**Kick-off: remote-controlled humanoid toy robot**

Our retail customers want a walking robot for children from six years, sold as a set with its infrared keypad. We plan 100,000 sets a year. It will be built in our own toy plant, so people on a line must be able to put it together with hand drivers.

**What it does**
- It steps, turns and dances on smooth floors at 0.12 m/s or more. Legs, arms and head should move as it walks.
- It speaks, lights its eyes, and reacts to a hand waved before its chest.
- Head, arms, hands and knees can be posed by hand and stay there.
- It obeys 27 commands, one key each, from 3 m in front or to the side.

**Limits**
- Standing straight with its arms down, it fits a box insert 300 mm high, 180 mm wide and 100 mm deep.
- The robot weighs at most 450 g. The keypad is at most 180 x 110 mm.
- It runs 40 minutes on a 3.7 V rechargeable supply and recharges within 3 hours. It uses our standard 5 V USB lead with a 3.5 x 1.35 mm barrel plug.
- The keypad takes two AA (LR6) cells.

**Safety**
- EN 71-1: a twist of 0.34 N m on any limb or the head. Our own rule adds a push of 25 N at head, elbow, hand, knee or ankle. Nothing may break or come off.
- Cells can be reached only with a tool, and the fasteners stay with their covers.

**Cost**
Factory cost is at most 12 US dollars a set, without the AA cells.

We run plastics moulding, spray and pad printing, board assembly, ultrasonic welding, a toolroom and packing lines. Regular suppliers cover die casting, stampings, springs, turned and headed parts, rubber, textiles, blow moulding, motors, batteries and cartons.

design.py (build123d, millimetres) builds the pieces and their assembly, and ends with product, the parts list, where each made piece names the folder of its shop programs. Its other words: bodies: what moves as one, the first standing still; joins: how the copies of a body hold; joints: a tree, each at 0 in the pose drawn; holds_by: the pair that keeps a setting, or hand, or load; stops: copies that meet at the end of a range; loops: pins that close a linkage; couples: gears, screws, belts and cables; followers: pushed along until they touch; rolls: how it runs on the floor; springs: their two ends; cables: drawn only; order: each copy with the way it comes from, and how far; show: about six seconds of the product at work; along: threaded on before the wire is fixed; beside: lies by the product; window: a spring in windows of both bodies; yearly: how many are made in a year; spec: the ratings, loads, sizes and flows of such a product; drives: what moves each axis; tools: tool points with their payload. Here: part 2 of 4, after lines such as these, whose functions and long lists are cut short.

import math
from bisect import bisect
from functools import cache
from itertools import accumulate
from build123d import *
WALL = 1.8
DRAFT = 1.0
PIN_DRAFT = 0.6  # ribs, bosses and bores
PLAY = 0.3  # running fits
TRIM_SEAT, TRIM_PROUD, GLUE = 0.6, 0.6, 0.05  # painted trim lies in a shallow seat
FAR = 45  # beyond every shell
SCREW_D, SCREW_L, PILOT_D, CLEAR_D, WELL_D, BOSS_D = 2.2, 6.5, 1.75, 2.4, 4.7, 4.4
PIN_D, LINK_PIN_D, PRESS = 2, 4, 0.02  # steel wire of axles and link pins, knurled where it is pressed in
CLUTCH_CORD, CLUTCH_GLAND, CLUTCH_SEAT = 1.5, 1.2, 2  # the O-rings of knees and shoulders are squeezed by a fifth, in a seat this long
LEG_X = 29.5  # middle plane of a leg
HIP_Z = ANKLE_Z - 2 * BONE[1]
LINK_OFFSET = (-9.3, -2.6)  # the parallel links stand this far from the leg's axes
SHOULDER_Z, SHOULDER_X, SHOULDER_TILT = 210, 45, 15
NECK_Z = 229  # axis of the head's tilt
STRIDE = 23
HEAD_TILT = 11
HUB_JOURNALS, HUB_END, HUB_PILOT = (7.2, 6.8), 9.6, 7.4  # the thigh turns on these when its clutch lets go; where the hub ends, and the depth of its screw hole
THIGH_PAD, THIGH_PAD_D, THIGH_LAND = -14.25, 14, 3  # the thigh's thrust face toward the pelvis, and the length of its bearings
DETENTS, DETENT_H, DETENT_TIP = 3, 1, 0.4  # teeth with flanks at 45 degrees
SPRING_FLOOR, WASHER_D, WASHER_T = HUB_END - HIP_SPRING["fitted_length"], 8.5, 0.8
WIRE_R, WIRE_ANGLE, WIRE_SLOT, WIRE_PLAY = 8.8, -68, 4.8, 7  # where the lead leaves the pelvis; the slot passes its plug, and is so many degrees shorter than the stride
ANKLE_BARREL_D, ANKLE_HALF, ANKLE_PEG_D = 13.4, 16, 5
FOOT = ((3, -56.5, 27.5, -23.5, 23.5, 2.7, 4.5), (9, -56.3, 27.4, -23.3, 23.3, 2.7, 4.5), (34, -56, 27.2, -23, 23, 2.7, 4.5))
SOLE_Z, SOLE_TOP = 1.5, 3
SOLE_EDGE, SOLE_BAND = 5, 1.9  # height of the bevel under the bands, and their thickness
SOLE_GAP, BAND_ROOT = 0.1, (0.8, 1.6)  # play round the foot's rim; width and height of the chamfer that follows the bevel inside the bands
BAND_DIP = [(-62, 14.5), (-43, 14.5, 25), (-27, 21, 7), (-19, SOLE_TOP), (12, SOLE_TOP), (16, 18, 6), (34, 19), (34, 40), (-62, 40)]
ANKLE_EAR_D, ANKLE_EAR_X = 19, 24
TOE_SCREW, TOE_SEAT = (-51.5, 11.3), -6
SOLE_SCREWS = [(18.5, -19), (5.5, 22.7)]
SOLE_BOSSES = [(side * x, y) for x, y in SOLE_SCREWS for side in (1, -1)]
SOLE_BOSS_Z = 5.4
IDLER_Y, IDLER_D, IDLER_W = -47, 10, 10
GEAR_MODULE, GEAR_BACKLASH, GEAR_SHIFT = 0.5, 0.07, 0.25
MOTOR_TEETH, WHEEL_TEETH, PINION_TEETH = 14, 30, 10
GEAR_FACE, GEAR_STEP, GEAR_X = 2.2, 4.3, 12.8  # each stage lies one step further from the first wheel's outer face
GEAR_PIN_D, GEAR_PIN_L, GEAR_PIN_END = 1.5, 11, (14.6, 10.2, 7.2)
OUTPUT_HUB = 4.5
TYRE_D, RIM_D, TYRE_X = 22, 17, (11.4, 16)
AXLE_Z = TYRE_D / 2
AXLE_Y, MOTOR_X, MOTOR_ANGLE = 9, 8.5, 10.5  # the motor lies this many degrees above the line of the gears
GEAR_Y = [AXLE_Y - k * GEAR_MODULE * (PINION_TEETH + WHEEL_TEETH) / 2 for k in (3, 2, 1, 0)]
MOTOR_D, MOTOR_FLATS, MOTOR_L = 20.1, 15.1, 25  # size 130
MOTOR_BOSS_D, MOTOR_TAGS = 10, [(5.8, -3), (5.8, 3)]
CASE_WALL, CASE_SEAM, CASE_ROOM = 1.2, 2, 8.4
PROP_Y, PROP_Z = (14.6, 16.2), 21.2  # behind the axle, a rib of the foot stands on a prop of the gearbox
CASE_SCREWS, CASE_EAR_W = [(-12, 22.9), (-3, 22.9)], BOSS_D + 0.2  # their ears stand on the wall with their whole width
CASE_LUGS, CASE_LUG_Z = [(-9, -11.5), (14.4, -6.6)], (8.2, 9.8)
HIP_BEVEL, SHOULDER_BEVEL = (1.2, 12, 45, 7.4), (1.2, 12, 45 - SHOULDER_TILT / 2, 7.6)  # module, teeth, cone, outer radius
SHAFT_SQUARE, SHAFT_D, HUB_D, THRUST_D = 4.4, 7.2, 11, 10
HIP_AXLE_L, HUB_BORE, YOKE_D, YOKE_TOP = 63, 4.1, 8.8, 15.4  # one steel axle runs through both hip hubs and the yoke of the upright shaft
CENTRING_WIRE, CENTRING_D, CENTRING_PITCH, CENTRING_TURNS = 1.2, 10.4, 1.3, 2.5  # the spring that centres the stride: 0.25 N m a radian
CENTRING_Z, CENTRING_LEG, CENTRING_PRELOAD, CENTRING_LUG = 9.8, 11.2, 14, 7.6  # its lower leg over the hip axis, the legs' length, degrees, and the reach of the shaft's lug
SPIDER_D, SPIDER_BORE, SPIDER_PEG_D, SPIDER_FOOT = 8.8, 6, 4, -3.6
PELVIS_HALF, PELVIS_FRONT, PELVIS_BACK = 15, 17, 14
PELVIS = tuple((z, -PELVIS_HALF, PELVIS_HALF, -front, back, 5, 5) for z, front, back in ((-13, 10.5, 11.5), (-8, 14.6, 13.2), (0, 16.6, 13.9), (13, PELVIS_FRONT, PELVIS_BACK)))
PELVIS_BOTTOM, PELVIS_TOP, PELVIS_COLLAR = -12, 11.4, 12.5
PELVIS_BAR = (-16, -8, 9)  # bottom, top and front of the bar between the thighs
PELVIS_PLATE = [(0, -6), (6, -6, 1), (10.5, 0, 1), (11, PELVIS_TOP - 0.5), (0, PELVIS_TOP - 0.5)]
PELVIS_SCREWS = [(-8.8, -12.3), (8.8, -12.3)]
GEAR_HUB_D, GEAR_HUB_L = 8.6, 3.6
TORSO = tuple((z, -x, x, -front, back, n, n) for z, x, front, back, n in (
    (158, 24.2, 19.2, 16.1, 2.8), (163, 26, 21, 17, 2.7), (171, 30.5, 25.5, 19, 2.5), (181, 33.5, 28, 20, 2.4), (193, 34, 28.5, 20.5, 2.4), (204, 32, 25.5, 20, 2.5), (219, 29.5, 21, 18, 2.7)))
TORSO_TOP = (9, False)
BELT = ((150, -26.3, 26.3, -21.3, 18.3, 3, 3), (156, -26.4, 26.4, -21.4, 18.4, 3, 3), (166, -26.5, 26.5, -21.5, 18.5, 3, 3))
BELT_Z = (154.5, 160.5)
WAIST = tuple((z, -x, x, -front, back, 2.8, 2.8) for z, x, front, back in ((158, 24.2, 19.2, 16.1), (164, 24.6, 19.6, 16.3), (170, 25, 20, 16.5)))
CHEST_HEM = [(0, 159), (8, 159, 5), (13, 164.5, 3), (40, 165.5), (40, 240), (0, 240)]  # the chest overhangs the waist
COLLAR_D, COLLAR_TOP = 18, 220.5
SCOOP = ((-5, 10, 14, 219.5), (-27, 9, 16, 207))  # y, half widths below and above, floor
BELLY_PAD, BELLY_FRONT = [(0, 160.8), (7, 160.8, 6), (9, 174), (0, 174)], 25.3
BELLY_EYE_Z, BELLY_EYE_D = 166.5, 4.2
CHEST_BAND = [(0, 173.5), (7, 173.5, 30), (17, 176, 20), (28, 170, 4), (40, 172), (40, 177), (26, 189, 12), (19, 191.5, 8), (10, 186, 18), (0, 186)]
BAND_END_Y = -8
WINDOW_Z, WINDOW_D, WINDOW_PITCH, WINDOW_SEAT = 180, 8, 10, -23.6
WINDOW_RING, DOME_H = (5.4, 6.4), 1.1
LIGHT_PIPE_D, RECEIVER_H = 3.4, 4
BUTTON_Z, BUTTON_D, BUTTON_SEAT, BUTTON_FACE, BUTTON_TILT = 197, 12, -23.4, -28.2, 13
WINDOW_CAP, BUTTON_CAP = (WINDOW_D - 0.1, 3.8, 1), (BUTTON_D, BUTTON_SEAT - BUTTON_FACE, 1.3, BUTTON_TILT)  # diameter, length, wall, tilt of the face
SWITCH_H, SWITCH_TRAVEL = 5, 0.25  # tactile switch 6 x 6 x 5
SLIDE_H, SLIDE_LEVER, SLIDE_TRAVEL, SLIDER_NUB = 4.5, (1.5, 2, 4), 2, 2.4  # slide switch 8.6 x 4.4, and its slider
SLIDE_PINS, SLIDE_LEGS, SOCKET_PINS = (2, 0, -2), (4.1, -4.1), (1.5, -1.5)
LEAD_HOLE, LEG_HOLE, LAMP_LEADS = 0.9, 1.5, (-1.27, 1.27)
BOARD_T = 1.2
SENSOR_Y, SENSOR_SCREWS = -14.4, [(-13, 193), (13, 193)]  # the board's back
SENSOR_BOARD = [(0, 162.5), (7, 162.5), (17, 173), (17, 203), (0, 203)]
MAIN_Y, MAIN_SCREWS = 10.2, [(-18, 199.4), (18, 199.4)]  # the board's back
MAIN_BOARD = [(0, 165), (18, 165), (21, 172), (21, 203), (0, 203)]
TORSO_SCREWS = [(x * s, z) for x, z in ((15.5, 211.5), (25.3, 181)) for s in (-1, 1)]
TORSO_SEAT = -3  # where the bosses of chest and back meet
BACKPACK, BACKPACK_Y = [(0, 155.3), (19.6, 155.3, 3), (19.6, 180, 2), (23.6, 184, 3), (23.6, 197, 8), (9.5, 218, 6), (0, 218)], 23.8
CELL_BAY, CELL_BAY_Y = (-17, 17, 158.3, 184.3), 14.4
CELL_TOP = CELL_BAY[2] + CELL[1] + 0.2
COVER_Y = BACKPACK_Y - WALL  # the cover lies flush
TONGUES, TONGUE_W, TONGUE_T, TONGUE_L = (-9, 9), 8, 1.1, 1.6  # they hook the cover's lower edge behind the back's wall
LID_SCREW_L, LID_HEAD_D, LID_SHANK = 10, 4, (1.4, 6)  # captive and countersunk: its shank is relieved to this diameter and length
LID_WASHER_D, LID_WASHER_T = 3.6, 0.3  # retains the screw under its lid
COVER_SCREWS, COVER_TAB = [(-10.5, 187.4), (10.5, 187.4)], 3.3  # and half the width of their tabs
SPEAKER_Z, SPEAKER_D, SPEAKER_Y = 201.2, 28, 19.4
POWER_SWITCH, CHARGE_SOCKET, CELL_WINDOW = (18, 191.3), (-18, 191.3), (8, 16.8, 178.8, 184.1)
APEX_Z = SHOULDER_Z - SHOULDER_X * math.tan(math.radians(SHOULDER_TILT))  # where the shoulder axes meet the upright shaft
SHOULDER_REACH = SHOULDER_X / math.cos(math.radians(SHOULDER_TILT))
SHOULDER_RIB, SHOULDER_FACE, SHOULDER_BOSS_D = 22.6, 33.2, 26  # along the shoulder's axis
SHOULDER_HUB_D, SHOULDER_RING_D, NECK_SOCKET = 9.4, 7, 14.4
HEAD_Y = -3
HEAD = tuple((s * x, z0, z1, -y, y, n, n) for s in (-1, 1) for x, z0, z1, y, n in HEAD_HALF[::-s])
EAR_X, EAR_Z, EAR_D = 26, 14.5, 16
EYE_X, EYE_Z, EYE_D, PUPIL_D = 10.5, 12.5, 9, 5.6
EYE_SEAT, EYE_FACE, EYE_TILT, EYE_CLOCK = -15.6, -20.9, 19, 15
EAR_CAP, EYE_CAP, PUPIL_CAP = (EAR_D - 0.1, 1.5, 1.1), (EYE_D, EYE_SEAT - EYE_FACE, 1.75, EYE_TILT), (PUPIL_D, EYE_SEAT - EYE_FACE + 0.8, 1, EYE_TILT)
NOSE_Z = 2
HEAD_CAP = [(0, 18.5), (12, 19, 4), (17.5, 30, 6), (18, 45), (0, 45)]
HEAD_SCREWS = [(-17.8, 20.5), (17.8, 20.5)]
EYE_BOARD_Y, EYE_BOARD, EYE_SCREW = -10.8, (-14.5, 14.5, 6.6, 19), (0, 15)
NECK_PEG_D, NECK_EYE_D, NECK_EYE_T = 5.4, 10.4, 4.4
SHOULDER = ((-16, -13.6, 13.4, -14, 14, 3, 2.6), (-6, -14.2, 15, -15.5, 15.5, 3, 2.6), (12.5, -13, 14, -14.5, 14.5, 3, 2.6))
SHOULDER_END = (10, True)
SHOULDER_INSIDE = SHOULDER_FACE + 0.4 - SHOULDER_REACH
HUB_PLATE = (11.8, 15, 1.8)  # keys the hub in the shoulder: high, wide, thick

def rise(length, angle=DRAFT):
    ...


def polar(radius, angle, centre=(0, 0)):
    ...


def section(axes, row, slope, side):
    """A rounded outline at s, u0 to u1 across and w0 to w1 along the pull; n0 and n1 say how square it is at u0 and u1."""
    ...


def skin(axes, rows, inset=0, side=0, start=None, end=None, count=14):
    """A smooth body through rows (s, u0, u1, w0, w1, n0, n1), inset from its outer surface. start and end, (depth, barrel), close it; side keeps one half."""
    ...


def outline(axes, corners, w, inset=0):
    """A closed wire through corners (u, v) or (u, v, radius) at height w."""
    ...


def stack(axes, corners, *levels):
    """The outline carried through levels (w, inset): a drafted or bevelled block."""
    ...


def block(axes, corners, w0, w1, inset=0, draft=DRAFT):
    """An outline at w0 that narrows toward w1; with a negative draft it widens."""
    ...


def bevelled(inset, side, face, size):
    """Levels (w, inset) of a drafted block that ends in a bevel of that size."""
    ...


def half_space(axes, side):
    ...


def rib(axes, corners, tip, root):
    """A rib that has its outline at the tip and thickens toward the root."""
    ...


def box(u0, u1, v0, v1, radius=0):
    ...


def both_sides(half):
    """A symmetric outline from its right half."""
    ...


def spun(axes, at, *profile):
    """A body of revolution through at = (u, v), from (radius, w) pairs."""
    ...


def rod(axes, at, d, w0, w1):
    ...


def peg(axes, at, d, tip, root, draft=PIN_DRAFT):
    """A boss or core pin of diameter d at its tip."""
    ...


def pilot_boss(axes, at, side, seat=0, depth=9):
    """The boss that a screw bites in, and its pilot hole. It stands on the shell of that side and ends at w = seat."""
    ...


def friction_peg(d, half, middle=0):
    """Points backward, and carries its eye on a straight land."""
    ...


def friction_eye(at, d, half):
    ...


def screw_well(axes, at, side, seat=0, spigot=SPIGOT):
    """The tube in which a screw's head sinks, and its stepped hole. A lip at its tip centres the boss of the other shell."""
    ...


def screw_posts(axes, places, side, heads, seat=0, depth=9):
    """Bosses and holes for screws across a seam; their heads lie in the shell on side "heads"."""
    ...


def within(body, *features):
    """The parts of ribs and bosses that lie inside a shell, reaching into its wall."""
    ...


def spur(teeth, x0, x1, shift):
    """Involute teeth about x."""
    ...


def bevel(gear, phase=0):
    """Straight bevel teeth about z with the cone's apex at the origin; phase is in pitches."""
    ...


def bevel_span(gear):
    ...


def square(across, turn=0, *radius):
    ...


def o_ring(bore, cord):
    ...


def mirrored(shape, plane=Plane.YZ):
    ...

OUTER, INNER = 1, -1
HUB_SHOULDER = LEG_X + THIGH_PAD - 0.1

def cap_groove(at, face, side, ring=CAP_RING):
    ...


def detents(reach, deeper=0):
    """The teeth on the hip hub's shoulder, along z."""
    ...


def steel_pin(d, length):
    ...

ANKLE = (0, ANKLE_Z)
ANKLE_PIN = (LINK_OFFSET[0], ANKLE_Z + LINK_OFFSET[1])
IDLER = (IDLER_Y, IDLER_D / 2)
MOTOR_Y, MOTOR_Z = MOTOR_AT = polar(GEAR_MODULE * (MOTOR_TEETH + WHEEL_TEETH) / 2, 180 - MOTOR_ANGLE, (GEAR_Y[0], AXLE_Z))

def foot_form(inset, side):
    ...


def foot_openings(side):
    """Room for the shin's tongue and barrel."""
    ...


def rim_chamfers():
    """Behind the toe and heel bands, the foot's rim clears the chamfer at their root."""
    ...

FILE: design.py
def sole_pilots(side):
    return [rod("XYZ", (side * x, y), PILOT_D, -FAR, SOLE_BOSS_Z + 5.8) for x, y in SOLE_SCREWS]


def foot_half(side):
    with BuildPart() as half:
        add(foot_form(0, side))
        add(foot_form(WALL, side), mode=Mode.SUBTRACT)
        add([*foot_openings(side), *rim_chamfers()], mode=Mode.SUBTRACT)
        bosses, holes = screw_posts("YZX", [TOE_SCREW], side, INNER, TOE_SEAT, 13)
        lugs = [rib("YZX", box(y - 2, y + 2, SOLE_BOSS_Z + 0.05, SOLE_BOSS_Z + 6.8), side * (x - 2.2), side * FAR) for x, y in SOLE_SCREWS]
        bridge = rib("YZX", box(*PROP_Y, PROP_Z + 0.1, FAR), 0, side * FAR)
        add(within(foot_form(WALL / 2, side), *bosses, *lugs, bridge, peg("YZX", IDLER, 3.6, side * (IDLER_W / 2 + PLAY), side * FAR), peg("YZX", ANKLE_PIN, LINK_PIN_D + 2.4, side * (ANKLE_HALF + PLAY), side * FAR)))
        if side == OUTER:
            add(peg("YZX", TOE_SCREW, BOSS_D, TOE_SEAT, 1))
        add(spun("YZX", ANKLE, (ANKLE_PEG_D / 2 - 0.4, side * (ANKLE_HALF - 3)), (ANKLE_PEG_D / 2 - 0.04, side * (ANKLE_HALF - 2.5)), (ANKLE_PEG_D / 2, side * (ANKLE_HALF + PLAY)), (ANKLE_PEG_D / 2 + 0.6, side * (ANKLE_HALF + PLAY)), (ANKLE_PEG_D / 2 + 0.7, side * (ANKLE_EAR_X - 1))))
        add([*holes, *sole_pilots(side), peg("YZX", ANKLE, 2.4, side * (ANKLE_EAR_X - WALL), 0), peg("YZX", IDLER, PIN_D + 0.1, side * 8.2, 0), peg("YZX", ANKLE_PIN, LINK_PIN_D + 0.1, side * 19.2, 0),
             cap_groove(ANKLE, ANKLE_EAR_X, side)], mode=Mode.SUBTRACT)
    return half.part


@cache
def make_left_foot_outer():
    return foot_half(OUTER)


@cache
def make_left_foot_inner():
    return foot_half(INNER)


def make_right_foot_outer():
    return mirrored(make_left_foot_outer())


def make_right_foot_inner():
    return mirrored(make_left_foot_inner())


def sole_form(*levels):
    """The foot's plan, grown by so much at each height."""
    _, front, back, _, half, n0, n1 = FOOT[0]
    return Solid.make_loft([section("ZYX", (z, front - grow, back + grow, -half - grow, half + grow, n0, n1), rise(1, 1.5 * DRAFT), 0) for z, grow in levels], ruled=True)


def toe_hole(side):
    return peg("YZX", TOE_SCREW, WELL_D + 0.3, side * 5, side * FAR)


@cache
def sole_tray():
    with BuildPart() as sole:
        add(sole_form((SOLE_Z, -0.4), (SOLE_EDGE, SOLE_BAND + 0.3), (22, SOLE_BAND - 0.2)))
        add(sole_form((SOLE_TOP, SOLE_GAP - BAND_ROOT[0]), (SOLE_TOP + BAND_ROOT[1], SOLE_GAP), (23, SOLE_GAP + 0.2)), mode=Mode.SUBTRACT)
        add(block("YZX", BAND_DIP, -FAR, FAR, draft=0), mode=Mode.SUBTRACT)
        add([peg("XYZ", at, WELL_D + 1.6, SOLE_BOSS_Z, SOLE_TOP - 0.5) & sole_form((2, -WALL - 0.2), (7, -WALL - 0.3)) for at in SOLE_BOSSES])
        add([peg("XYZ", at, BOSS_D, CASE_LUG_Z[0], SOLE_TOP - 0.5) for at in CASE_LUGS])
        add([spun("XYZ", at, (WELL_D / 2 - 0.1, 0), (WELL_D / 2 - 0.15, SOLE_BOSS_Z - 1.3), (CLEAR_D / 2, SOLE_BOSS_Z - 1.3), (CLEAR_D / 2, 9)) for at in SOLE_BOSSES], mode=Mode.SUBTRACT)
        add([rod("XYZ", at, PILOT_D, SOLE_TOP - 0.5, 9) for at in CASE_LUGS], mode=Mode.SUBTRACT)
        windows = [box(-IDLER_W / 2 - 0.6, IDLER_W / 2 + 0.6, IDLER_Y - 5, IDLER_Y + 5, 1),
                   *(box(s * (TYRE_X[0] - 0.6), s * (TYRE_X[1] + 0.6), GEAR_Y[3] - 8.6, GEAR_Y[3] + 8.6, 1) for s in (1, -1)),
                   [(x, GEAR_Y[k] + y) for x, k, y in ((-18, 0, -17.4), (15.4, 0, -17.4), (15.4, 0, 6.4), (10.7, 0, 6.4), (10.7, 1, 6.4), (8.6, 1, 6.4), (8.6, 3, 6.4), (-5.2, 3, 6.4), (-5.2, 0, -4.2), (-18, 0, -4.2))]]  # idler, tyres and the gearbox's belly
        add([block("XYZ", window, 0, SOLE_TOP + 0.2, draft=0) for window in windows], mode=Mode.SUBTRACT)
    return sole.part


def sole(hole_side):
    with BuildPart() as tray:
        add(sole_tray())
        add(toe_hole(hole_side), mode=Mode.SUBTRACT)
    return tray.part


def make_left_sole():
    return sole(-1)


def make_right_sole():
    return sole(1)


# ---------------------------------------------------------------- foot drive, greased
AXLE_AT = (AXLE_Y, AXLE_Z)
MOTOR_SIDE, COVER_SIDE = -1, 1
CASE_DEPTH = {MOTOR_SIDE: -3.6, COVER_SIDE: 7}  # inner floors of the gear chamber


def motor_profile(grow, x0, x1):
    flats = MOTOR_FLATS / 2 + grow
    return peg("YZX", MOTOR_AT, MOTOR_D + 2 * grow, x1, x0) & block("YZX", box(MOTOR_Y - flats, MOTOR_Y + flats, -FAR, FAR), x1, x0, draft=-PIN_DRAFT)


@cache
def gearbox_form(inset, side):
    grow = CASE_WALL - inset
    seam = CASE_SEAM - side * inset
    chamber = lambda y0, y1, floor: block("YZX", box(y0 - CASE_ROOM - 0.1, y1 + CASE_ROOM + 0.1, AXLE_Z - CASE_ROOM, AXLE_Z + CASE_ROOM, CASE_ROOM - 0.1), floor + side * grow, seam, -grow, -PIN_DRAFT)
    if side == MOTOR_SIDE:
        return chamber(GEAR_Y[0], GEAR_Y[3], CASE_DEPTH[side]) + motor_profile(grow + 0.05, seam, MOTOR_X - MOTOR_L - grow)
    return chamber(GEAR_Y[0], GEAR_Y[3], CASE_DEPTH[side]) + [chamber(GEAR_Y[0] - 0.5, GEAR_Y[1], GEAR_X - GEAR_STEP + 0.6), chamber(MOTOR_Y + 1, GEAR_Y[0], GEAR_X + 1), motor_profile(grow + 0.1, seam, MOTOR_X + grow)]


def motor_window():
    """Leaves the motor's top bare under the instep."""
    return block("YZX", box(-FAR, GEAR_Y[0], MOTOR_Z + 5.5, FAR), -8, -FAR, draft=-DRAFT)


def case_ear(y, z):
    r, root = CASE_EAR_W / 2, AXLE_Z + CASE_ROOM + CASE_WALL / 2
    return [(y - r, root), (y + r, root), (y + r, z + r, r - 0.1), (y - r, z + r, r - 0.1)]


def gearbox_half(side):
    faces = [(GEAR_X - k * GEAR_STEP + 0.15) if side == COVER_SIDE else (GEAR_X - k * GEAR_STEP - GEAR_STEP - GEAR_FACE - 0.15) for k in range(3)]
    lug_x, lug_y = CASE_LUGS[side == COVER_SIDE]
    with BuildPart() as half:
        add(gearbox_form(0, side))
        add([rib("YZX", case_ear(*at), CASE_SEAM + (2 if side == COVER_SIDE else -6), CASE_SEAM) for at in CASE_SCREWS])
        add(block("YZX", box(lug_y - 3, lug_y + 3, *CASE_LUG_Z), lug_x + side * 2.6, CASE_SEAM + side * 3, 0.03, -PIN_DRAFT))
        add(block("YZX", box(*PROP_Y, AXLE_Z, PROP_Z), CASE_SEAM, CASE_DEPTH[side], -0.05, PIN_DRAFT))
        add(peg("YZX", AXLE_AT, 4.6, side * (TYRE_X[0] - PLAY), CASE_SEAM + side * 3))
        add(gearbox_form(CASE_WALL, side), mode=Mode.SUBTRACT)
        add(within(gearbox_form(CASE_WALL / 2, side), *(peg("YZX", (y, AXLE_Z), 3.3, x, side * FAR) for y, x in zip(GEAR_Y, faces))))
        add([peg("YZX", (GEAR_Y[0], AXLE_Z), 3.3, faces[0], CASE_DEPTH[side] - 0.5)] * (side == MOTOR_SIDE) + [peg("YZX", AXLE_AT, 4.2, GEAR_X - 3 * GEAR_STEP + (OUTPUT_HUB + 0.15 if side == COVER_SIDE else -GEAR_FACE - 0.15), CASE_DEPTH[side] + side * 0.5)])
        add([rod("YZX", (y, AXLE_Z), GEAR_PIN_D + (0.1 if side == COVER_SIDE else -PRESS), x - GEAR_PIN_L - 0.1, FAR) for y, x in zip(GEAR_Y, GEAR_PIN_END)], mode=Mode.SUBTRACT)
        add([spun("YZX", AXLE_AT, (PIN_D / 2 + 0.2, 0), (PIN_D / 2 + 0.07, side * (TYRE_X[0] - 3)), (PIN_D / 2 + 0.07, side * FAR)),
             *(rod("YZX", at, CLEAR_D, -FAR, FAR) if side == COVER_SIDE else pilot_boss("YZX", at, side, CASE_SEAM, 7)[1] for at in CASE_SCREWS),
             block("XYZ", box(lug_x - side * CLEAR_D / 2, lug_x + side * 6, lug_y - CLEAR_D / 2, lug_y + CLEAR_D / 2, 1.1), CASE_LUG_Z[0] - 1, CASE_LUG_Z[1] + 1, draft=0)], mode=Mode.SUBTRACT)
        if side == MOTOR_SIDE:
            add([rod("YZX", MOTOR_AT, MOTOR_BOSS_D + 0.2, -FAR, 0), block("YZX", box(MOTOR_Y + 2, MOTOR_Y + MOTOR_TAGS[0][0] + 1.3, MOTOR_Z - 4, MOTOR_Z + 4, 0.5), -FAR, -12, draft=0), motor_window()], mode=Mode.SUBTRACT)  # rear bearing and terminals
        else:
            add(rod("YZX", MOTOR_AT, PIN_D + 0.2, 0, FAR), mode=Mode.SUBTRACT)
    return half.part


def make_gearbox_case():
    return gearbox_half(MOTOR_SIDE)


def make_gearbox_cover():
    return gearbox_half(COVER_SIDE)


def make_motor_pinion():
    with BuildPart() as pinion:
        add(spur(MOTOR_TEETH, -GEAR_FACE - 0.3, 0.6, GEAR_SHIFT))
        add(rod("YZX", (0, 0), PIN_D - 2 * PRESS, -FAR, FAR), mode=Mode.SUBTRACT)
    return pinion.part


def make_compound_gear():
    with BuildPart() as gear:
        add(spur(WHEEL_TEETH, -GEAR_FACE, 0, -GEAR_SHIFT))
        add(spur(PINION_TEETH, -GEAR_FACE - GEAR_STEP, -GEAR_FACE, GEAR_SHIFT))
        add(rod("YZX", (0, 0), GEAR_PIN_D + 0.15, -FAR, FAR), mode=Mode.SUBTRACT)
    return gear.part


def make_output_gear():
    with BuildPart() as gear:
        add(spur(WHEEL_TEETH, -GEAR_FACE, 0, -GEAR_SHIFT))
        add(peg("YZX", (0, 0), 3.6, OUTPUT_HUB, 0))
        add(rod("YZX", (0, 0), PIN_D - 2 * PRESS, -FAR, FAR), mode=Mode.SUBTRACT)
    return gear.part


def make_gear_pin():
    return steel_pin(GEAR_PIN_D, GEAR_PIN_L)


def make_drive_axle():
    return steel_pin(PIN_D, 2 * TYRE_X[1])  # knurled under the gear and the wheels


def make_wheel():
    wide = TYRE_X[1] - TYRE_X[0]
    with BuildPart() as wheel:
        add(spun("YZX", (0, 0), (RIM_D / 2 + 0.8, 0), (RIM_D / 2 + 0.8, 1), (RIM_D / 2, 1), (RIM_D / 2 - 0.04, wide)))
        add(spun("YZX", (0, 0), (RIM_D / 2 - 1.4, 1.4), (RIM_D / 2 - 1.3, wide)), mode=Mode.SUBTRACT)
        add(peg("YZX", (0, 0), 4.8, wide, 1))
        add(rod("YZX", (0, 0), PIN_D - PRESS, -FAR, FAR), mode=Mode.SUBTRACT)
    return wheel.part


def make_tyre():
    wide = TYRE_X[1] - TYRE_X[0]
    with BuildPart() as tyre:
        add(rod("YZX", (0, 0), TYRE_D, 1, wide))
        fillet(tyre.edges().filter_by(GeomType.CIRCLE), 0.8)
        add(rod("YZX", (0, 0), RIM_D - 0.4, 0, FAR), mode=Mode.SUBTRACT)  # stretched over the rim
    return tyre.part


def make_idler():
    half = IDLER_W / 2
    with BuildPart() as idler:
        add(spun("YZX", (0, 0), (IDLER_D / 2 - 0.5, -half), (IDLER_D / 2 - 0.06, 0.6 - half), (IDLER_D / 2, 0), (IDLER_D / 2 - 0.06, half - 0.6), (IDLER_D / 2 - 0.5, half)))
        add([peg("YZX", (0, 0), IDLER_D - 3.2, s * 0.8, s * half) for s in (1, -1)], mode=Mode.SUBTRACT)
        add(spun("YZX", (0, 0), (2.15, -half), (2.25, 0), (2.15, half)))
        add(rod("YZX", (0, 0), PIN_D + 0.2, -FAR, FAR), mode=Mode.SUBTRACT)
    return idler.part


def make_motor():
    """Size 130, with its front on x = 0."""
    flats = block("YZX", box(-MOTOR_FLATS / 2, MOTOR_FLATS / 2, -FAR, FAR), 0, -MOTOR_L, draft=0)
    with BuildPart() as motor:
        add(spun("YZX", (0, 0), (MOTOR_D / 2 - 0.6, 0), (MOTOR_D / 2, -0.6), (MOTOR_D / 2, 5 - MOTOR_L), (MOTOR_D / 2 - 0.2, 5 - MOTOR_L), (MOTOR_D / 2 - 0.2, -MOTOR_L)) & flats)
        add([rod("YZX", (0, 0), 6.1, 0, 1.6), rod("YZX", (0, 0), MOTOR_BOSS_D, -MOTOR_L - 2, -MOTOR_L)])
        add([block("YZX", box(y - 1, y + 1, z - 0.2, z + 0.2), -MOTOR_L, -MOTOR_L - 3, draft=0) for y, z in MOTOR_TAGS])
        add(rod("YZX", (0, 0), PIN_D + 0.04, -2.6, 2), mode=Mode.SUBTRACT)
    return motor.part


def make_motor_shaft():
    with BuildPart() as shaft:
        add(spun("YZX", (0, 0), (PIN_D / 2, -2.5), (PIN_D / 2, 9.3), (PIN_D / 2 - 0.2, 9.5)))
    return shaft.part


# ---------------------------------------------------------------- pelvis and the gears that the stride turns
FRONT, BACK = -1, 1
HIP_GEAR_BACK = bevel_span(HIP_BEVEL)[1]
SHOULDER_TOE, SHOULDER_BACK = bevel_span(SHOULDER_BEVEL)
HUB_NOSE = SHOULDER_BACK + 0.7
WIRE_AT = polar(WIRE_R, WIRE_ANGLE)
LUG_HALF, LUG_TOP = (CENTRING_D - CENTRING_WIRE) / 2, CENTRING_Z + CENTRING_TURNS * CENTRING_PITCH + CENTRING_WIRE / 2

@cache
def pelvis_form(inset, side):
    deep = PELVIS_FRONT if side == FRONT else PELVIS_BACK
    body = skin("ZXY", PELVIS, inset, side, count=8) & block("XZY", box(-FAR, FAR, PELVIS_BOTTOM, PELVIS_TOP), -side, side * FAR, inset)
    bar = block("XZY", box(0.4 - PELVIS_HALF, PELVIS_HALF - 0.4, *PELVIS_BAR[:2], 2.4), 0, side * (PELVIS_BAR[2] - inset), inset)
    collar = block("XZY", box(-PELVIS_COLLAR, PELVIS_COLLAR, 0, PELVIS_TOP + 2 * WALL + 0.2 + 1.5 * inset), 0, side * (deep - 3 - inset), inset)
    return body + [bar, collar]


def pelvis_openings(side):
    """The hubs' bearings, and in the back the notches for the motors' leads."""
    notches = [block("XZY", box(s * (PELVIS_HALF - 2.4), s * FAR, WIRE_AT[1] - 1.2, WIRE_AT[1] + 1.2), WIRE_AT[0] + 1.2, -1, draft=-DRAFT) for s in (1, -1)]
    return [rod("YZX", (0, 0), HUB_D + 0.15, -FAR, FAR), *notches * (side == BACK)]


def hip_rod_hole(hand):
    return rod("YZX", LINK_OFFSET, LINK_PIN_D - PRESS, hand * HIP_GEAR_BACK, hand * FAR)


def pelvis_half(side):
    inner = PELVIS_HALF - WALL
    with BuildPart() as half:
        add(pelvis_form(0, side))
        add(block("XZY", box(-PELVIS_HALF, PELVIS_HALF, PELVIS_TOP + WALL + 0.2, PELVIS_TOP + 2 * WALL), 0, side * 9))  # flange behind the torso's floor
        if side == FRONT:
            add(skin("ZXY", PELVIS, -0.7, count=8) & block("XZY", both_sides(PELVIS_PLATE), -8, -FAR))
        add(pelvis_form(WALL, side), mode=Mode.SUBTRACT)
        bosses, holes = screw_posts("XZY", PELVIS_SCREWS, side, BACK, depth=7.2)
        bearings = [rib("XZY", box(s * (HIP_GEAR_BACK + 0.2), s * (HIP_GEAR_BACK + 1.4), -7.2, 7.2), 0, side * FAR) for s in (1, -1)]
        steps = [rib("XZY", box(-6, 6, *span), 0, side * FAR) for span in ((PELVIS_BOTTOM + WALL - 0.2, -HIP_GEAR_BACK - 0.15), (LUG_TOP + 0.2, LUG_TOP + 1.3))]  # bearings of the upright shaft
        add(within(pelvis_form(WALL / 2, side), *bosses, *bearings, *steps))
        if side == FRONT:
            seats = [rib("XZY", box(s * (inner - 1.6), s * FAR, LINK_OFFSET[1] - 3.6, LINK_OFFSET[1] + 3.6), -HUB_D / 2, -FAR) for s in (1, -1)]  # for the hip rod
            posts = [rib("XZY", box(s * (LUG_HALF - 1.3), s * (LUG_HALF - 0.03), CENTRING_Z - 0.8, LUG_TOP + 0.5), -CENTRING_LUG - 1.7, -FAR) for s in (1, -1)]  # between the centring spring's legs
            add(within(pelvis_form(WALL / 2, side), *seats, *posts))
        add([*holes, *pelvis_openings(side), rod("XYZ", (0, 0), GEAR_HUB_D + 0.2, -HIP_GEAR_BACK - GEAR_HUB_L - 0.3, 0), rod("XYZ", (0, 0), YOKE_D + PLAY, 0, FAR)], mode=Mode.SUBTRACT)
        if side == FRONT:
            add([hip_rod_hole(1), hip_rod_hole(-1)], mode=Mode.SUBTRACT)
    return half.part


def make_pelvis_front():
    return pelvis_half(FRONT)


def make_pelvis_back():
    return pelvis_half(BACK)


def make_hip_hub():
    """A bevel gear that turns on the hip axle and in the pelvis, with the clutch's teeth and the thigh's two journals, along z. Its bore is drilled."""
    (first, second), end, floor = (d / 2 for d in HUB_JOURNALS), LEG_X + HUB_END, LEG_X + SPRING_FLOOR
    toe, bore, deep = bevel_span(HIP_BEVEL)[0], HUB_BORE / 2, LEG_X + HUB_END - HUB_PILOT
    with BuildPart() as hub:
        add(bevel(HIP_BEVEL))
        add(spun("XYZ", (0, 0), (HUB_D / 2, HIP_GEAR_BACK), (HUB_D / 2 - 0.07, HUB_SHOULDER), (first, HUB_SHOULDER), (first - 0.04, HUB_SHOULDER + THIGH_LAND), (second + 0.04, floor - THIGH_LAND), (second, floor),
                 (second - 0.1, end - 0.4), (second - 0.4, end)))
        add(within(peg("XYZ", (0, 0), HUB_D - 0.2, HUB_SHOULDER + 2 * DETENT_H, HUB_SHOULDER - 0.5), *detents(HUB_D)))
        add([spun("XYZ", (0, 0), (bore + 0.4, toe - 0.1), (bore, toe + 0.3), (bore, deep), (bore - 1.5, deep + rise(1.5, 31))), peg("XYZ", (0, 0), PILOT_D - 2 * rise(HUB_PILOT, PIN_DRAFT), deep, end)], mode=Mode.SUBTRACT)
    return hub.part


def square_socket(z0, z1):
    return block("XYZ", square(SHAFT_SQUARE - 0.06, 45, 0.8), z0, z1, draft=0)


def make_waist_gear():
    with BuildPart() as gear:
        add(bevel(HIP_BEVEL, 1 / 2))
        add(peg("XYZ", (0, 0), GEAR_HUB_D - 0.08, HIP_GEAR_BACK + GEAR_HUB_L, HIP_GEAR_BACK))
        add(square_socket(0, FAR), mode=Mode.SUBTRACT)
    return gear.part


def make_shoulder_gear():
    """Turns on a peg of the spider. Its cup drives the shoulder's hub through an O-ring, which slips at about 0.1 N m.."""
    bore, end = SHOULDER_HUB_D / 2 + 0.1, HUB_NOSE + CLUTCH_SEAT + 2.6
    with BuildPart() as gear:
        add(bevel(SHOULDER_BEVEL))
        add(peg("XYZ", (0, 0), 2 * bore + 2.6, end, SHOULDER_BACK))
        add(spun("XYZ", (0, 0), (SPIDER_PEG_D / 2 + 0.1, 0), (SPIDER_PEG_D / 2 + 0.1, HUB_NOSE - 0.05), (bore, HUB_NOSE - 0.05), (bore, HUB_NOSE + CLUTCH_SEAT), (bore + 0.03, end - 0.6), (bore + 0.5, end)), mode=Mode.SUBTRACT)
    return gear.part


def make_shoulder_ring():
    return o_ring(SHOULDER_RING_D, CLUTCH_CORD)


def on_shoulder_axis(shape, hand):
    """From along z to along the left (1) or right (-1) shoulder's axis."""
    return Pos(0, 0, APEX_Z) * Rot(0, hand * (90 - SHOULDER_TILT), 0) * shape


def spider_bore():
    return peg("XYZ", (0, 0), SPIDER_BORE + 0.22, APEX_Z + SHOULDER_TOE, APEX_Z - FAR)


def make_spider():
    """Rides on the upright shaft under the neck's gear and carries both shoulder gears, so that it alone sets their mesh."""
    r, end = SPIDER_PEG_D / 2, HUB_NOSE + 3.4
    arm = spun("XYZ", (0, 0), (3, 2), (3, SHOULDER_TOE - 0.12), (r, SHOULDER_TOE - 0.1), (r, end - 0.5), (r - 0.5, end))
    with BuildPart() as spider:
        add(rod("XYZ", (0, 0), SPIDER_D, APEX_Z + SPIDER_FOOT + 0.05, APEX_Z + SHOULDER_TOE - 0.1))
        add([on_shoulder_axis(arm, hand) for hand in (1, -1)])
        add(spider_bore(), mode=Mode.SUBTRACT)
    return spider.part


def square_end(tip, root):
    """Carries a bevel gear, with a lead-in at its tip."""
    return stack("XYZ", square(SHAFT_SQUARE, 45, 0.8), (tip, 0.4), (tip + math.copysign(0.6, root - tip), 0), (root, 0))


def flange(neck_d, d, z0, z1):
    return [(neck_d / 2, z0), (d / 2, z0 + 0.05), (d / 2, z1 - 0.05), (neck_d / 2, z1)]


def make_upright_shaft():
    """Stands on the pelvis's floor. The hip axle passes through its yoke, whose lug works the centring spring. z counted from the floor."""
    yoke, shelf, seat = HIP_Z - bevel_span(HIP_BEVEL)[0] + 0.05, HIP_Z + CENTRING_Z - CENTRING_WIRE / 2 - 0.1, APEX_Z + SPIDER_FOOT
    lug, way = CENTRING_D / 2 + CENTRING_WIRE / 2 + 0.5, LINK_PIN_D / 2 + PLAY
    with BuildPart() as shaft:
        add([square_end(HIP_Z + PELVIS_BAR[0] + WALL + 0.1, yoke + 1), square_end(APEX_Z + NECK_SOCKET - 0.4, HIP_Z + YOKE_TOP - 1)])
        add(spun("XYZ", (0, 0), (1, yoke), (YOKE_D / 2, yoke + 0.05), *flange(YOKE_D, CENTRING_D + CENTRING_WIRE, shelf - 1.3, shelf), (YOKE_D / 2, HIP_Z + YOKE_TOP - 0.05), (1, HIP_Z + YOKE_TOP)))
        add(spun("XYZ", (0, 0), *flange(2, SPIDER_D, seat - 1.6, seat)[:3], (SPIDER_BORE / 2, seat), (SPIDER_BORE / 2, APEX_Z + SHOULDER_TOE - 0.05), (1, APEX_Z + SHOULDER_TOE)))
        for side in (1, -1):
            add(block("YZX", [(-3, shelf - 1.25), (-3, shelf - 0.05), (-lug, shelf - 0.05), (-lug, HIP_Z + LUG_TOP), (-CENTRING_LUG, HIP_Z + LUG_TOP), (-CENTRING_LUG, shelf - 1.25)], 0, side * (LUG_HALF - 0.03), draft=PIN_DRAFT))
        for side in (1, -1):
            window = [outline("YZX", box(-wide, wide, HIP_Z - way - rise(x), HIP_Z + way + rise(x)), side * x) for x in (0, 6) for wide in [way / math.cos(math.radians(STRIDE)) + rise(x, STRIDE)]]
            add([Solid.make_loft(window, ruled=True), block("YZX", box(-1.2, 1.2, HIP_Z + way + 1.6, HIP_Z + LUG_TOP - 0.3, 1), side * 0.9, side * 7, draft=-DRAFT)], mode=Mode.SUBTRACT)
            add(block("YZX", box(-0.9, 0.9, seat - 1, APEX_Z + SHOULDER_TOE - 1, 0.8), side * 0.9, side * 7, draft=-DRAFT), mode=Mode.SUBTRACT)
    return shaft.part


def centring_wrap():
    """Degrees of wire in the coil while the lug holds one leg aside, at the end of the stride."""
    return 360 * CENTRING_TURNS - STRIDE


def make_centring_spring():
    """Its legs pinch both the pelvis's posts and the shaft's lug, and bring the feet side by side with 60 N mm or more."""
    r = CENTRING_D / 2
    coil = Edge.make_helix(CENTRING_PITCH, CENTRING_PITCH * centring_wrap() / 360, r, (0, 0, CENTRING_Z), lefthand=True).rotate(Axis.Z, 180)
    bends = [Edge.make_tangent_arc(at, out, at + Vector(out.X, out.Y, out.Z / 2)) for at, out in ((coil @ 0, -(coil % 0)), (coil @ 1, coil % 1))]  # the legs lie level
    path = Wire([coil, *bends, *(Edge.make_line(bend @ 1, bend @ 1 + (bend % 1) * (CENTRING_LEG - 1)) for bend in bends)])
    with BuildPart() as spring:
        with BuildSketch(Plane(path @ 0, z_dir=path % 0)):
            Circle(CENTRING_WIRE / 2)
        sweep(path=path)
    return spring.part


def make_neck():
    """The upper bevel gear and the eye that carries the head, pressed on the upright shaft."""
    top_wall, step = COLLAR_TOP - WALL - 0.3, APEX_Z + NECK_SOCKET
    with BuildPart() as neck:
        add(Pos(0, 0, APEX_Z) * bevel(SHOULDER_BEVEL, 1 / 2))
        add(spun("XYZ", (0, 0), (GEAR_HUB_D / 2, APEX_Z + SHOULDER_BACK), (GEAR_HUB_D / 2, step), (SHAFT_D / 2, step + 1), *flange(SHAFT_D, THRUST_D, top_wall - WALL, top_wall), (SHAFT_D / 2, NECK_Z - 3.85), (1, NECK_Z - 3.8)))
        add(spun("XZY", (0, NECK_Z), (NECK_EYE_D / 2 - 0.05, -NECK_EYE_T / 2), (NECK_EYE_D / 2, 0), (NECK_EYE_D / 2 - 0.05, NECK_EYE_T / 2)))
        add([friction_eye((0, NECK_Z), NECK_PEG_D, NECK_EYE_T / 2), square_socket(APEX_Z, step)], mode=Mode.SUBTRACT)
        add([block("XZY", box(-0.9, 0.9, step + 1.6, NECK_Z - 6.5, 0.8), side * 0.9, side * 6, draft=-DRAFT) for side in (FRONT, BACK)], mode=Mode.SUBTRACT)
    return neck.part


def shoulder_hub_bore():
    return spun("XYZ", (0, 0), (SPIDER_PEG_D / 2 + 0.1, 0), (SPIDER_PEG_D / 2 + 0.1, HUB_NOSE + 3), (SPIDER_PEG_D / 2 - 0.15, SHOULDER_FACE + 1.6))


def make_shoulder_hub():
    """Along z from the gears' apex. Its nose carries the clutch's O-ring, its flange lies behind the torso's wall, and its plate is keyed in the shoulder.."""
    wall, head, r = SHOULDER_FACE - WALL - 0.25, SHOULDER_REACH + SHOULDER_INSIDE + WALL + 0.05, SHOULDER_HUB_D / 2
    nose, (high, wide, thick) = r + 0.1 - CLUTCH_GLAND, HUB_PLATE
    with BuildPart() as hub:
        add(spun("XYZ", (0, 0), (nose - 0.3, HUB_NOSE), (nose, HUB_NOSE + 0.3), (nose, HUB_NOSE + CLUTCH_SEAT), (r, HUB_NOSE + CLUTCH_SEAT + 0.03), *flange(2 * r, 2 * r + 3.4, wall - WALL, wall), (r, head + 0.5)))
        add([block("XZY", box(-high / 2, high / 2, head, head + thick), 0, side * wide / 2, draft=PIN_DRAFT) for side in (FRONT, BACK)])
        add(shoulder_hub_bore(), mode=Mode.SUBTRACT)
    return hub.part


# ---------------------------------------------------------------- torso
WINDOWS = [(k * WINDOW_PITCH, WINDOW_Z) for k in (-1, 0, 1)]


@cache
def torso_form(inset, side):
    belt = skin("ZXY", BELT, inset, side, count=4) & block("XZY", box(-FAR, FAR, *BELT_Z), -side, side * FAR, inset - 0.1, 0.6)
    chest = skin("ZXY", TORSO, inset, side, end=TORSO_TOP, count=22) & block("XZY", both_sides(CHEST_HEM), -side, side * FAR, inset * 0.8)
    if side == FRONT:
        chest -= Solid.make_loft([outline("XZY", both_sides([(low, floor, 2), (high, floor + 8, 6), (high, 230)]), y + inset, -inset) for y, low, high, floor in SCOOP], ruled=True)
    collar = spun("XYZ", (0, 0), (COLLAR_D / 2 - inset, 212), (COLLAR_D / 2 - inset, COLLAR_TOP - inset - 0.2), (1, COLLAR_TOP - inset))
    boss = rod("XYZ", (0, 0), SHOULDER_BOSS_D - 2 * inset, 22, FAR) & block("XZY", box(-FAR, FAR, 0, SHOULDER_FACE), -side, side * FAR, inset)
    form = chest + [belt, skin("ZXY", WAIST, inset, side, count=4), *(part & half_space("XZY", side) for part in (collar, on_shoulder_axis(boss, 1), on_shoulder_axis(boss, -1)))]
    if side == FRONT:
        return form + stack("XZY", both_sides(BELLY_PAD), *bevelled(inset, side, BELLY_FRONT, 1.5))
    form += stack("XZY", both_sides(BACKPACK), *bevelled(inset, side, BACKPACK_Y, 1))
    return form - block("XZY", box(*CELL_BAY, 1), CELL_BAY_Y - inset * 0.8, FAR, -inset * 0.7, -PIN_DRAFT)


def torso_openings(side):
    deep = (PELVIS_FRONT if side == FRONT else PELVIS_BACK) - 2.9
    openings = [block("XZY", box(-PELVIS_COLLAR - 0.05, PELVIS_COLLAR + 0.05, BELT_Z[0] - 3, BELT_Z[0] + WALL + 0.6), side * deep, -side, draft=-DRAFT),
                rod("XYZ", (0, 0), SHAFT_D + PLAY, 214, 230), *(on_shoulder_axis(rod("XYZ", (0, 0), SHOULDER_HUB_D + 0.2, 20, FAR), hand) for hand in (1, -1))]
    return openings + [block("XZY", box(-1.2, 1.2, 217, 230), 6.8, -1, draft=-DRAFT)] * (side == BACK)  # way for the eyes' wires


def band_patch(inset):
    return block("XZY", both_sides(CHEST_BAND), BAND_END_Y - inset, -FAR, inset, 0)


def shoulder_ribs(side):
    return [on_shoulder_axis(rib("XZY", box(-7, 7, SHOULDER_RIB, SHOULDER_RIB + 1.4), 0, side * FAR), hand) for hand in (1, -1)]


def make_chest():
    board_face = SENSOR_Y - BOARD_T
    with BuildPart() as chest:
        add(torso_form(0, FRONT))
        add(torso_form(WALL, FRONT), mode=Mode.SUBTRACT)
        bosses, holes = screw_posts("XZY", TORSO_SCREWS, FRONT, BACK, TORSO_SEAT, 8)
        posts, pilots = screw_posts("XZY", SENSOR_SCREWS, FRONT, BACK, board_face, 7.5)
        seats = [rib("XZY", box(-15.5, 15.5, WINDOW_Z - 5.4, WINDOW_Z + 5.4, 5), WINDOW_SEAT, -FAR), peg("XZY", (0, BUTTON_Z), BUTTON_D + 3, BUTTON_SEAT, -FAR)]
        guides = [rib("XZY", box(s * 1.25, s * 2.45, BUTTON_Z - BUTTON_D / 2 - 2.6, BUTTON_Z - BUTTON_D / 2 - 1), BUTTON_SEAT + 1.8, -FAR) for s in (1, -1)]  # for the button's key
        add(within(torso_form(WALL / 2, FRONT), *bosses, *posts, *seats, *guides, *shoulder_ribs(FRONT)))
        add([*holes, *pilots, *torso_openings(FRONT), *(spun("XZY", at, (WINDOW_D / 2 + 0.9, -20), (WINDOW_D / 2 + 0.9, WINDOW_SEAT), (WINDOW_D / 2 + 0.06, WINDOW_SEAT), (WINDOW_D / 2, -29)) for at in WINDOWS),
             peg("XZY", (0, BUTTON_Z), BUTTON_D + 0.3, -30, -20), rod("XZY", (0, BELLY_EYE_Z), BELLY_EYE_D + 0.2, -18, -FAR)], mode=Mode.SUBTRACT)
        add(band_patch(-0.1) - skin("ZXY", TORSO, TRIM_SEAT, end=TORSO_TOP, count=22), mode=Mode.SUBTRACT)
    return chest.part


def cover_outline():
    _, x1, z0, z1 = CELL_BAY
    x, z = COVER_SCREWS[1]
    return both_sides([(0, z0 + 0.1), (x1 + 0.8, z0 + 0.1, 1), (x1 + 0.8, z1 + 0.8, 1.5), (x + COVER_TAB, z1 + 0.8), (x + COVER_TAB, z + COVER_TAB, 2.5), (x - COVER_TAB, z + COVER_TAB, 2.5), (x - COVER_TAB, z1 + 0.8), (0, z1 + 0.8)])


def cover_seat():
    return block("XZY", cover_outline(), COVER_Y, FAR, -0.1, 0)


def tongue_slots():
    """Cored from inside, up to the lip that holds the cover's tongues."""
    return [block("XZY", box(x - TONGUE_W / 2 - PLAY, x + TONGUE_W / 2 + PLAY, CELL_BAY[2] - TONGUE_L - 0.1, CELL_BAY[2] + 0.3), BACKPACK_Y - TONGUE_T, 11, draft=-PIN_DRAFT) for x in TONGUES]


def bay_sill():
    """Joins the bay's lower wall to the shell, with a chamfer in the corner."""
    half, face, floor = CELL_BAY[1] + 1.2, CELL_BAY_Y - 0.8 * WALL, BELT_Z[0] + WALL
    chamfer = [(face - WALL, floor - WALL / 3), (face + WALL / 3, floor - WALL / 3), (face + WALL / 3, floor + WALL)]
    return rib("XZY", box(-half, half, BACKPACK[0][1], CELL_BAY[2] + 0.5), face, FAR) + block("YZX", chamfer, -half, half, draft=0)


def lid_hole(axes, at, face, side):
    return spun(axes, at, (LID_HEAD_D / 2 + 0.1, face + side * 0.1), (CLEAR_D / 2, face - side * (LID_HEAD_D - CLEAR_D) / 2), (CLEAR_D / 2, face - side * 2 * WALL))


def lid_pilot(axes, at, face, side):
    """Under a lid: room for the washer, a counterbore in which the captive screw's thread comes free, and the pilot.."""
    room, floor, mouth = LID_WASHER_D / 2 + 0.15, WALL + LID_WASHER_T + 0.1, LID_SHANK[1] - 0.1
    steps = ((room + 0.01, WALL - 0.1), (room, floor), (CLEAR_D / 2 + rise(mouth - floor, PIN_DRAFT), floor), (CLEAR_D / 2, mouth - 0.3), (PILOT_D / 2, mouth), (PILOT_D / 2 - 0.05, LID_SCREW_L + 0.6))
    return spun(axes, at, *((r, face - side * depth) for r, depth in steps))


def make_back():
    with BuildPart() as back:
        add(torso_form(0, BACK))
        add(torso_form(WALL, BACK), mode=Mode.SUBTRACT)
        tubes, wells = zip(*(screw_well("XZY", at, BACK, TORSO_SEAT) for at in TORSO_SCREWS))
        posts, pilots = screw_posts("XZY", MAIN_SCREWS, BACK, FRONT, MAIN_Y, 7)
        ring = peg("XZY", (0, SPEAKER_Z), SPEAKER_D + 0.6, SPEAKER_Y, FAR) - peg("XZY", (0, SPEAKER_Z), SPEAKER_D - 4, FAR, 0, 0.3)
        rests = [rib("XZY", box(x - 0.6, x + 0.6, 166, 176), MAIN_Y, CELL_BAY_Y - 0.5) for x in (-9, 9)]
        rests += [rib("XZY", box(x - 3, x + 3, CELL_TOP + 0.2, CELL_TOP + 1.4), CELL_BAY_Y + 3, CELL_BAY_Y - 0.5) for x in (-10, 2)]  # over the cell
        slot = (SLIDER_NUB / 2 + PLAY, (SLIDER_NUB + SLIDE_TRAVEL) / 2 + PLAY)
        add([*within(torso_form(WALL / 2, BACK) + block("XZY", box(-30, 30, 175, 216), -5, 0, draft=0), *tubes, *posts, ring, bay_sill(), *shoulder_ribs(BACK), *(peg("XZY", at, BOSS_D, BACKPACK_Y - LID_SCREW_L - 0.5, FAR) for at in COVER_SCREWS)), *rests])
        add(block("XZY", cover_outline(), COVER_Y + 0.5, COVER_Y - 1.3, -1.2) - block("XZY", box(*CELL_BAY, 1), CELL_BAY_Y, FAR, -0.3, 0))  # under the cover's seat
        grille = [(x, SPEAKER_Z + z) for z, xs in ((-6, (-4, 0, 4)), (-2, (-6, -2, 2, 6)), (2, (-8, -4, 0, 4, 8)), (6, (-6, -2, 2, 6)), (10, (0,))) for x in xs]
        add([*wells, *pilots, *torso_openings(BACK), cover_seat(), *tongue_slots(), *(lid_pilot("XZY", at, BACKPACK_Y, BACK) for at in COVER_SCREWS), *(rod("XZY", at, 2.2, 20, FAR) for at in grille),
             block("XZY", box(*(POWER_SWITCH[k] + s * slot[k] for k in (0, 1) for s in (-1, 1)), 0.5), 20, FAR, draft=0), rod("XZY", CHARGE_SOCKET, 4.4, 20, FAR),
             block("XZY", box(*CELL_WINDOW, 0.6), 11, 16, draft=0)], mode=Mode.SUBTRACT)  # grille, switch, charging socket and the cell's socket
    return back.part


def make_battery_cover():
    edge, lip = CELL_BAY[2] + 0.1, BACKPACK_Y - TONGUE_T - 0.05
    with BuildPart() as cover:
        add(block("XZY", cover_outline(), COVER_Y, BACKPACK_Y, 0.05))
        add([block("XZY", box(x - TONGUE_W / 2, x + TONGUE_W / 2, edge - TONGUE_L, edge + 1.6, 0.6), lip, lip - TONGUE_T, draft=0) for x in TONGUES])
        add([lid_hole("XZY", at, BACKPACK_Y, BACK) for at in COVER_SCREWS], mode=Mode.SUBTRACT)
    return cover.part


def make_chest_band():
    with BuildPart() as band:
        add(skin("ZXY", TORSO, -TRIM_PROUD, end=TORSO_TOP, count=22) & band_patch(0))
        add(skin("ZXY", TORSO, TRIM_SEAT - GLUE, end=TORSO_TOP, count=22), mode=Mode.SUBTRACT)
        add([rod("XZY", at, WINDOW_D + 0.4, -20, -FAR) for at in WINDOWS], mode=Mode.SUBTRACT)
    return band.part


def flanged_cap(d, length, wall, tilt=0, brim=0.8):
    """A cup along z with its flange under z = 0; its face may lean about x."""
    with BuildPart() as cap:
        add(spun("XYZ", (0, 0), (d / 2 + brim, -1), (d / 2 + brim, 0), (d / 2, 0), (d / 2 - 0.08, length + 4)))
        split(bisect_by=Plane((0, 0, length), z_dir=(0, rise(1, tilt), 1)), keep=Keep.BOTTOM)
        add(peg("XYZ", (0, 0), d - 2 * wall - 0.2, length + 4, -2).split(Plane((0, 0, length - wall), z_dir=(0, rise(1, tilt), 1)), Keep.BOTTOM), mode=Mode.SUBTRACT)
    return cap.part


def make_sensor_window():
    face = WINDOW_CAP[1]
    with BuildPart() as window:
        add(flanged_cap(*WINDOW_CAP))
        add(rod("XYZ", (0, 0), WINDOW_RING[1], face - 0.3, face) - rod("XYZ", (0, 0), WINDOW_RING[0], 0, FAR), mode=Mode.SUBTRACT)
    return window.part


def make_receiver_window():
    """Its dome gathers light from all the half space before the chest, and its stem leads it to the receiver's lens."""
    face, tip = WINDOW_CAP[1], WINDOW_SEAT - (SENSOR_Y - BOARD_T - RECEIVER_H - PLAY)
    with BuildPart() as window:
        add(make_sensor_window())
        with BuildSketch(Plane.XZ):
            with BuildLine():
                dome = RadiusArc((0, face + DOME_H), (WINDOW_RING[0] / 2, face), (DOME_H ** 2 + WINDOW_RING[0] ** 2 / 4) / (2 * DOME_H))
                Polyline(dome @ 1, (0, face), dome @ 0)
            make_face()
        revolve(axis=Axis.Z)
        add(peg("XYZ", (0, 0), LIGHT_PIPE_D, tip, face - 0.5))
    return window.part


def make_chest_button():
    with BuildPart() as button:
        add(flanged_cap(*BUTTON_CAP))
        add(peg("XYZ", (0, 0), 2.6, BUTTON_SEAT - (SENSOR_Y - BOARD_T - SWITCH_H) + PLAY, BUTTON_SEAT - BUTTON_FACE - 0.7))  # plunger, clear of the switch
        add(block("XYZ", box(-1, 1, -BUTTON_D / 2 - 2.4, -BUTTON_D / 2 - 0.4), -1, 0, draft=0))  # key
    return button.part


def make_switch_slider():
    """Sits over the switch's lever and slides under the back's wall, z counted from the board."""
    (wide, long, high), wall = SLIDE_LEVER, BACKPACK_Y - WALL - MAIN_Y - 0.2
    with BuildPart() as slider:
        add(block("XYZ", box(-2.3, 2.3, -3.5, 3.5, 0.8), wall - 1.2, wall))
        add(block("XYZ", box(-2, 2, -2.3, 2.3, 0.5), wall - 1.2, SLIDE_H + 0.7))
        add(stack("XYZ", square(SLIDER_NUB, 0, 0.6), (wall, 0), (wall + WALL + 0.7, 0.05), (wall + WALL + 1, 0.35)))
        add(block("XYZ", box(-wide / 2, wide / 2, -long / 2, long / 2), SLIDE_H + high + 0.1, 0, -0.05, -PIN_DRAFT), mode=Mode.SUBTRACT)
    return slider.part


def make_light_baffle():
    """Black tubes keep the emitters' light from the receiver."""
    board_face, flanges = SENSOR_Y - BOARD_T, WINDOW_SEAT + 1
    with BuildPart() as baffle:
        add(block("XZY", box(-15.4, 15.4, WINDOW_Z - 5.4, WINDOW_Z + 5.4, 5.3), board_face, flanges))
        add(block("XZY", box(-2, 2, BELLY_EYE_Z, WINDOW_Z), board_face, board_face - 1.4))
        add(spun("XZY", (0, BELLY_EYE_Z), (3.4, board_face), (3.3, board_face - 2.6), (BELLY_EYE_D / 2, board_face - 2.7), (BELLY_EYE_D / 2 - 0.06, 0.4 - BELLY_FRONT)))
        add([*(peg("XZY", at, WINDOW_D - 0.8, flanges, board_face, 7) for at in WINDOWS), spun("XZY", (0, BELLY_EYE_Z), (2.3, board_face), (2.2, board_face - 1.6), (1.1, board_face - 1.7), (1, -BELLY_FRONT))], mode=Mode.SUBTRACT)
    return baffle.part


def bare_board(corners, holes, leads=()):
    """leads: (place, diameter) of the holes for parts that are pieces of their own."""
    with BuildPart() as board:
        with BuildSketch():
            Polygon(*corners, align=None)
            with Locations(*holes):
                Circle(CLEAR_D / 2, mode=Mode.SUBTRACT)
            for at, d in leads:
                with Locations(at):
                    Circle(d / 2, mode=Mode.SUBTRACT)
        extrude(amount=BOARD_T)
    return board.part


def make_sensor_board():
    return bare_board(both_sides(SENSOR_BOARD), SENSOR_SCREWS)


def make_main_board():
    rows = ((POWER_SWITCH, SLIDE_PINS, LEAD_HOLE), (POWER_SWITCH, SLIDE_LEGS, LEG_HOLE), (CHARGE_SOCKET, SOCKET_PINS, LEAD_HOLE))
    return bare_board(both_sides(MAIN_BOARD), MAIN_SCREWS, [((x, z + up), d) for (x, z), pins, d in rows for up in pins])


def make_eye_board():
    return bare_board(box(*EYE_BOARD), [EYE_SCREW])


# ---------------------------------------------------------------- head
EYES = [(-EYE_X, EYE_Z), (EYE_X, EYE_Z)]


@cache
def head_form(inset, side):
    return skin("XZY", HEAD, inset, side, count=15) & block("XZY", box(-EAR_X, EAR_X, -FAR, FAR), -side, side * FAR, inset)


def head_openings(side):
    stop = SHAFT_D / 2 / math.cos(math.radians(HEAD_TILT)) + rise(HEAD[3][1], HEAD_TILT)  # the neck meets the slot's sides at full tilt
    return [rod("YZX", (0, EAR_Z), EAR_D, s * (EAR_X - 3), s * FAR) for s in (1, -1)] + [block("XZY", box(-stop, stop, -12, -3.4), 10 if side == BACK else -0.8, -side, draft=-PIN_DRAFT)]


def cap_patch(inset):
    return block("XZY", both_sides(HEAD_CAP), -FAR, FAR, inset, 0)

def head_half(side):
    eye = -HEAD_Y  # middle of the neck's eye
    with BuildPart() as half:
        add(head_form(0, side))
        add(head_form(WALL, side), mode=Mode.SUBTRACT)
        add(head_openings(side), mode=Mode.SUBTRACT)
        bosses, holes = screw_posts("XZY", HEAD_SCREWS, side, BACK)
        if side == FRONT:
            post, pilot = pilot_boss("XZY", EYE_SCREW, side, EYE_BOARD_Y - BOARD_T, 7)
            add(within(head_form(WALL / 2, side), *bosses, post, peg("XZY", (0, 0), NECK_PEG_D + 1.4, 0, -FAR), *(peg("XZY", at, EYE_D + 2.2, EYE_SEAT, -FAR) for at in EYES)))
            add([friction_peg(NECK_PEG_D, NECK_EYE_T / 2, eye), peg("XZY", (0, 0), NECK_PEG_D + 1.2, eye - NECK_EYE_T / 2, -1)])
            add([*holes, pilot, pilot_boss("XZY", (0, 0), side, eye + NECK_EYE_T / 2, 15)[1], *(spun("XZY", at, (EYE_D / 2 + 0.9, -12), (EYE_D / 2 + 0.9, EYE_SEAT), (EYE_D / 2 + 0.05, EYE_SEAT), (EYE_D / 2 - 0.05, -24)) for at in EYES)], mode=Mode.SUBTRACT)
            add(block("XZY", [(-1.2, NOSE_Z + 1.4, 0.4), (1.2, NOSE_Z + 1.4, 0.4), (0, NOSE_Z - 2, 0.5)], -12, -FAR, draft=0) - skin("XZY", HEAD, 0.7, count=15), mode=Mode.SUBTRACT)
        else:
            well, hole = screw_well("XZY", (0, 0), side, eye + NECK_EYE_T / 2, 0)
            add(within(head_form(WALL / 2, side) + block("XZY", box(-22, 22, 16, 25), -2, 0, draft=0), *bosses, well))
            add([*holes, hole], mode=Mode.SUBTRACT)
        add(cap_patch(-0.1) - skin("XZY", HEAD, TRIM_SEAT, count=15), mode=Mode.SUBTRACT)
    return half.part


def make_face_shell():
    return head_half(FRONT)


def make_head_back():
    return head_half(BACK)


def head_cap(side):
    """Parted at the head's seam, so that the head opens with its caps on."""
    with BuildPart() as cap:
        add(skin("XZY", HEAD, -TRIM_PROUD, side, count=15) & cap_patch(0))
        add(skin("XZY", HEAD, -TRIM_PROUD - 0.5, side, count=15) & block("XYZ", both_sides([(0, -14), (2.5, -14, 1), (4.5, 0), (3, 13, 1), (0, 13)]), 26, FAR, draft=0) - skin("XZY", HEAD, 0, count=15))  # crest
        add(skin("XZY", HEAD, TRIM_SEAT - GLUE, count=15), mode=Mode.SUBTRACT)
    return cap.part


def make_head_cap():
    return head_cap(FRONT)


def make_rear_head_cap():
    return head_cap(BACK)


def make_ear_cap():
    return flanged_cap(*EAR_CAP)


def make_eye_lens():
    with BuildPart() as lens:
        add(flanged_cap(*EYE_CAP))
        add(peg("XYZ", (0, 0), PUPIL_D + 0.04, 8, -1), mode=Mode.SUBTRACT)
    return lens.part


def make_pupil():
    return flanged_cap(*PUPIL_CAP, brim=0.4)


# ---------------------------------------------------------------- arms
@cache
def shoulder_form(inset, side):
    return skin("XZY", SHOULDER, inset, side, end=SHOULDER_END) & block("XZY", box(SHOULDER_INSIDE, FAR, -FAR, FAR), -side, side * FAR, inset - rise(1))
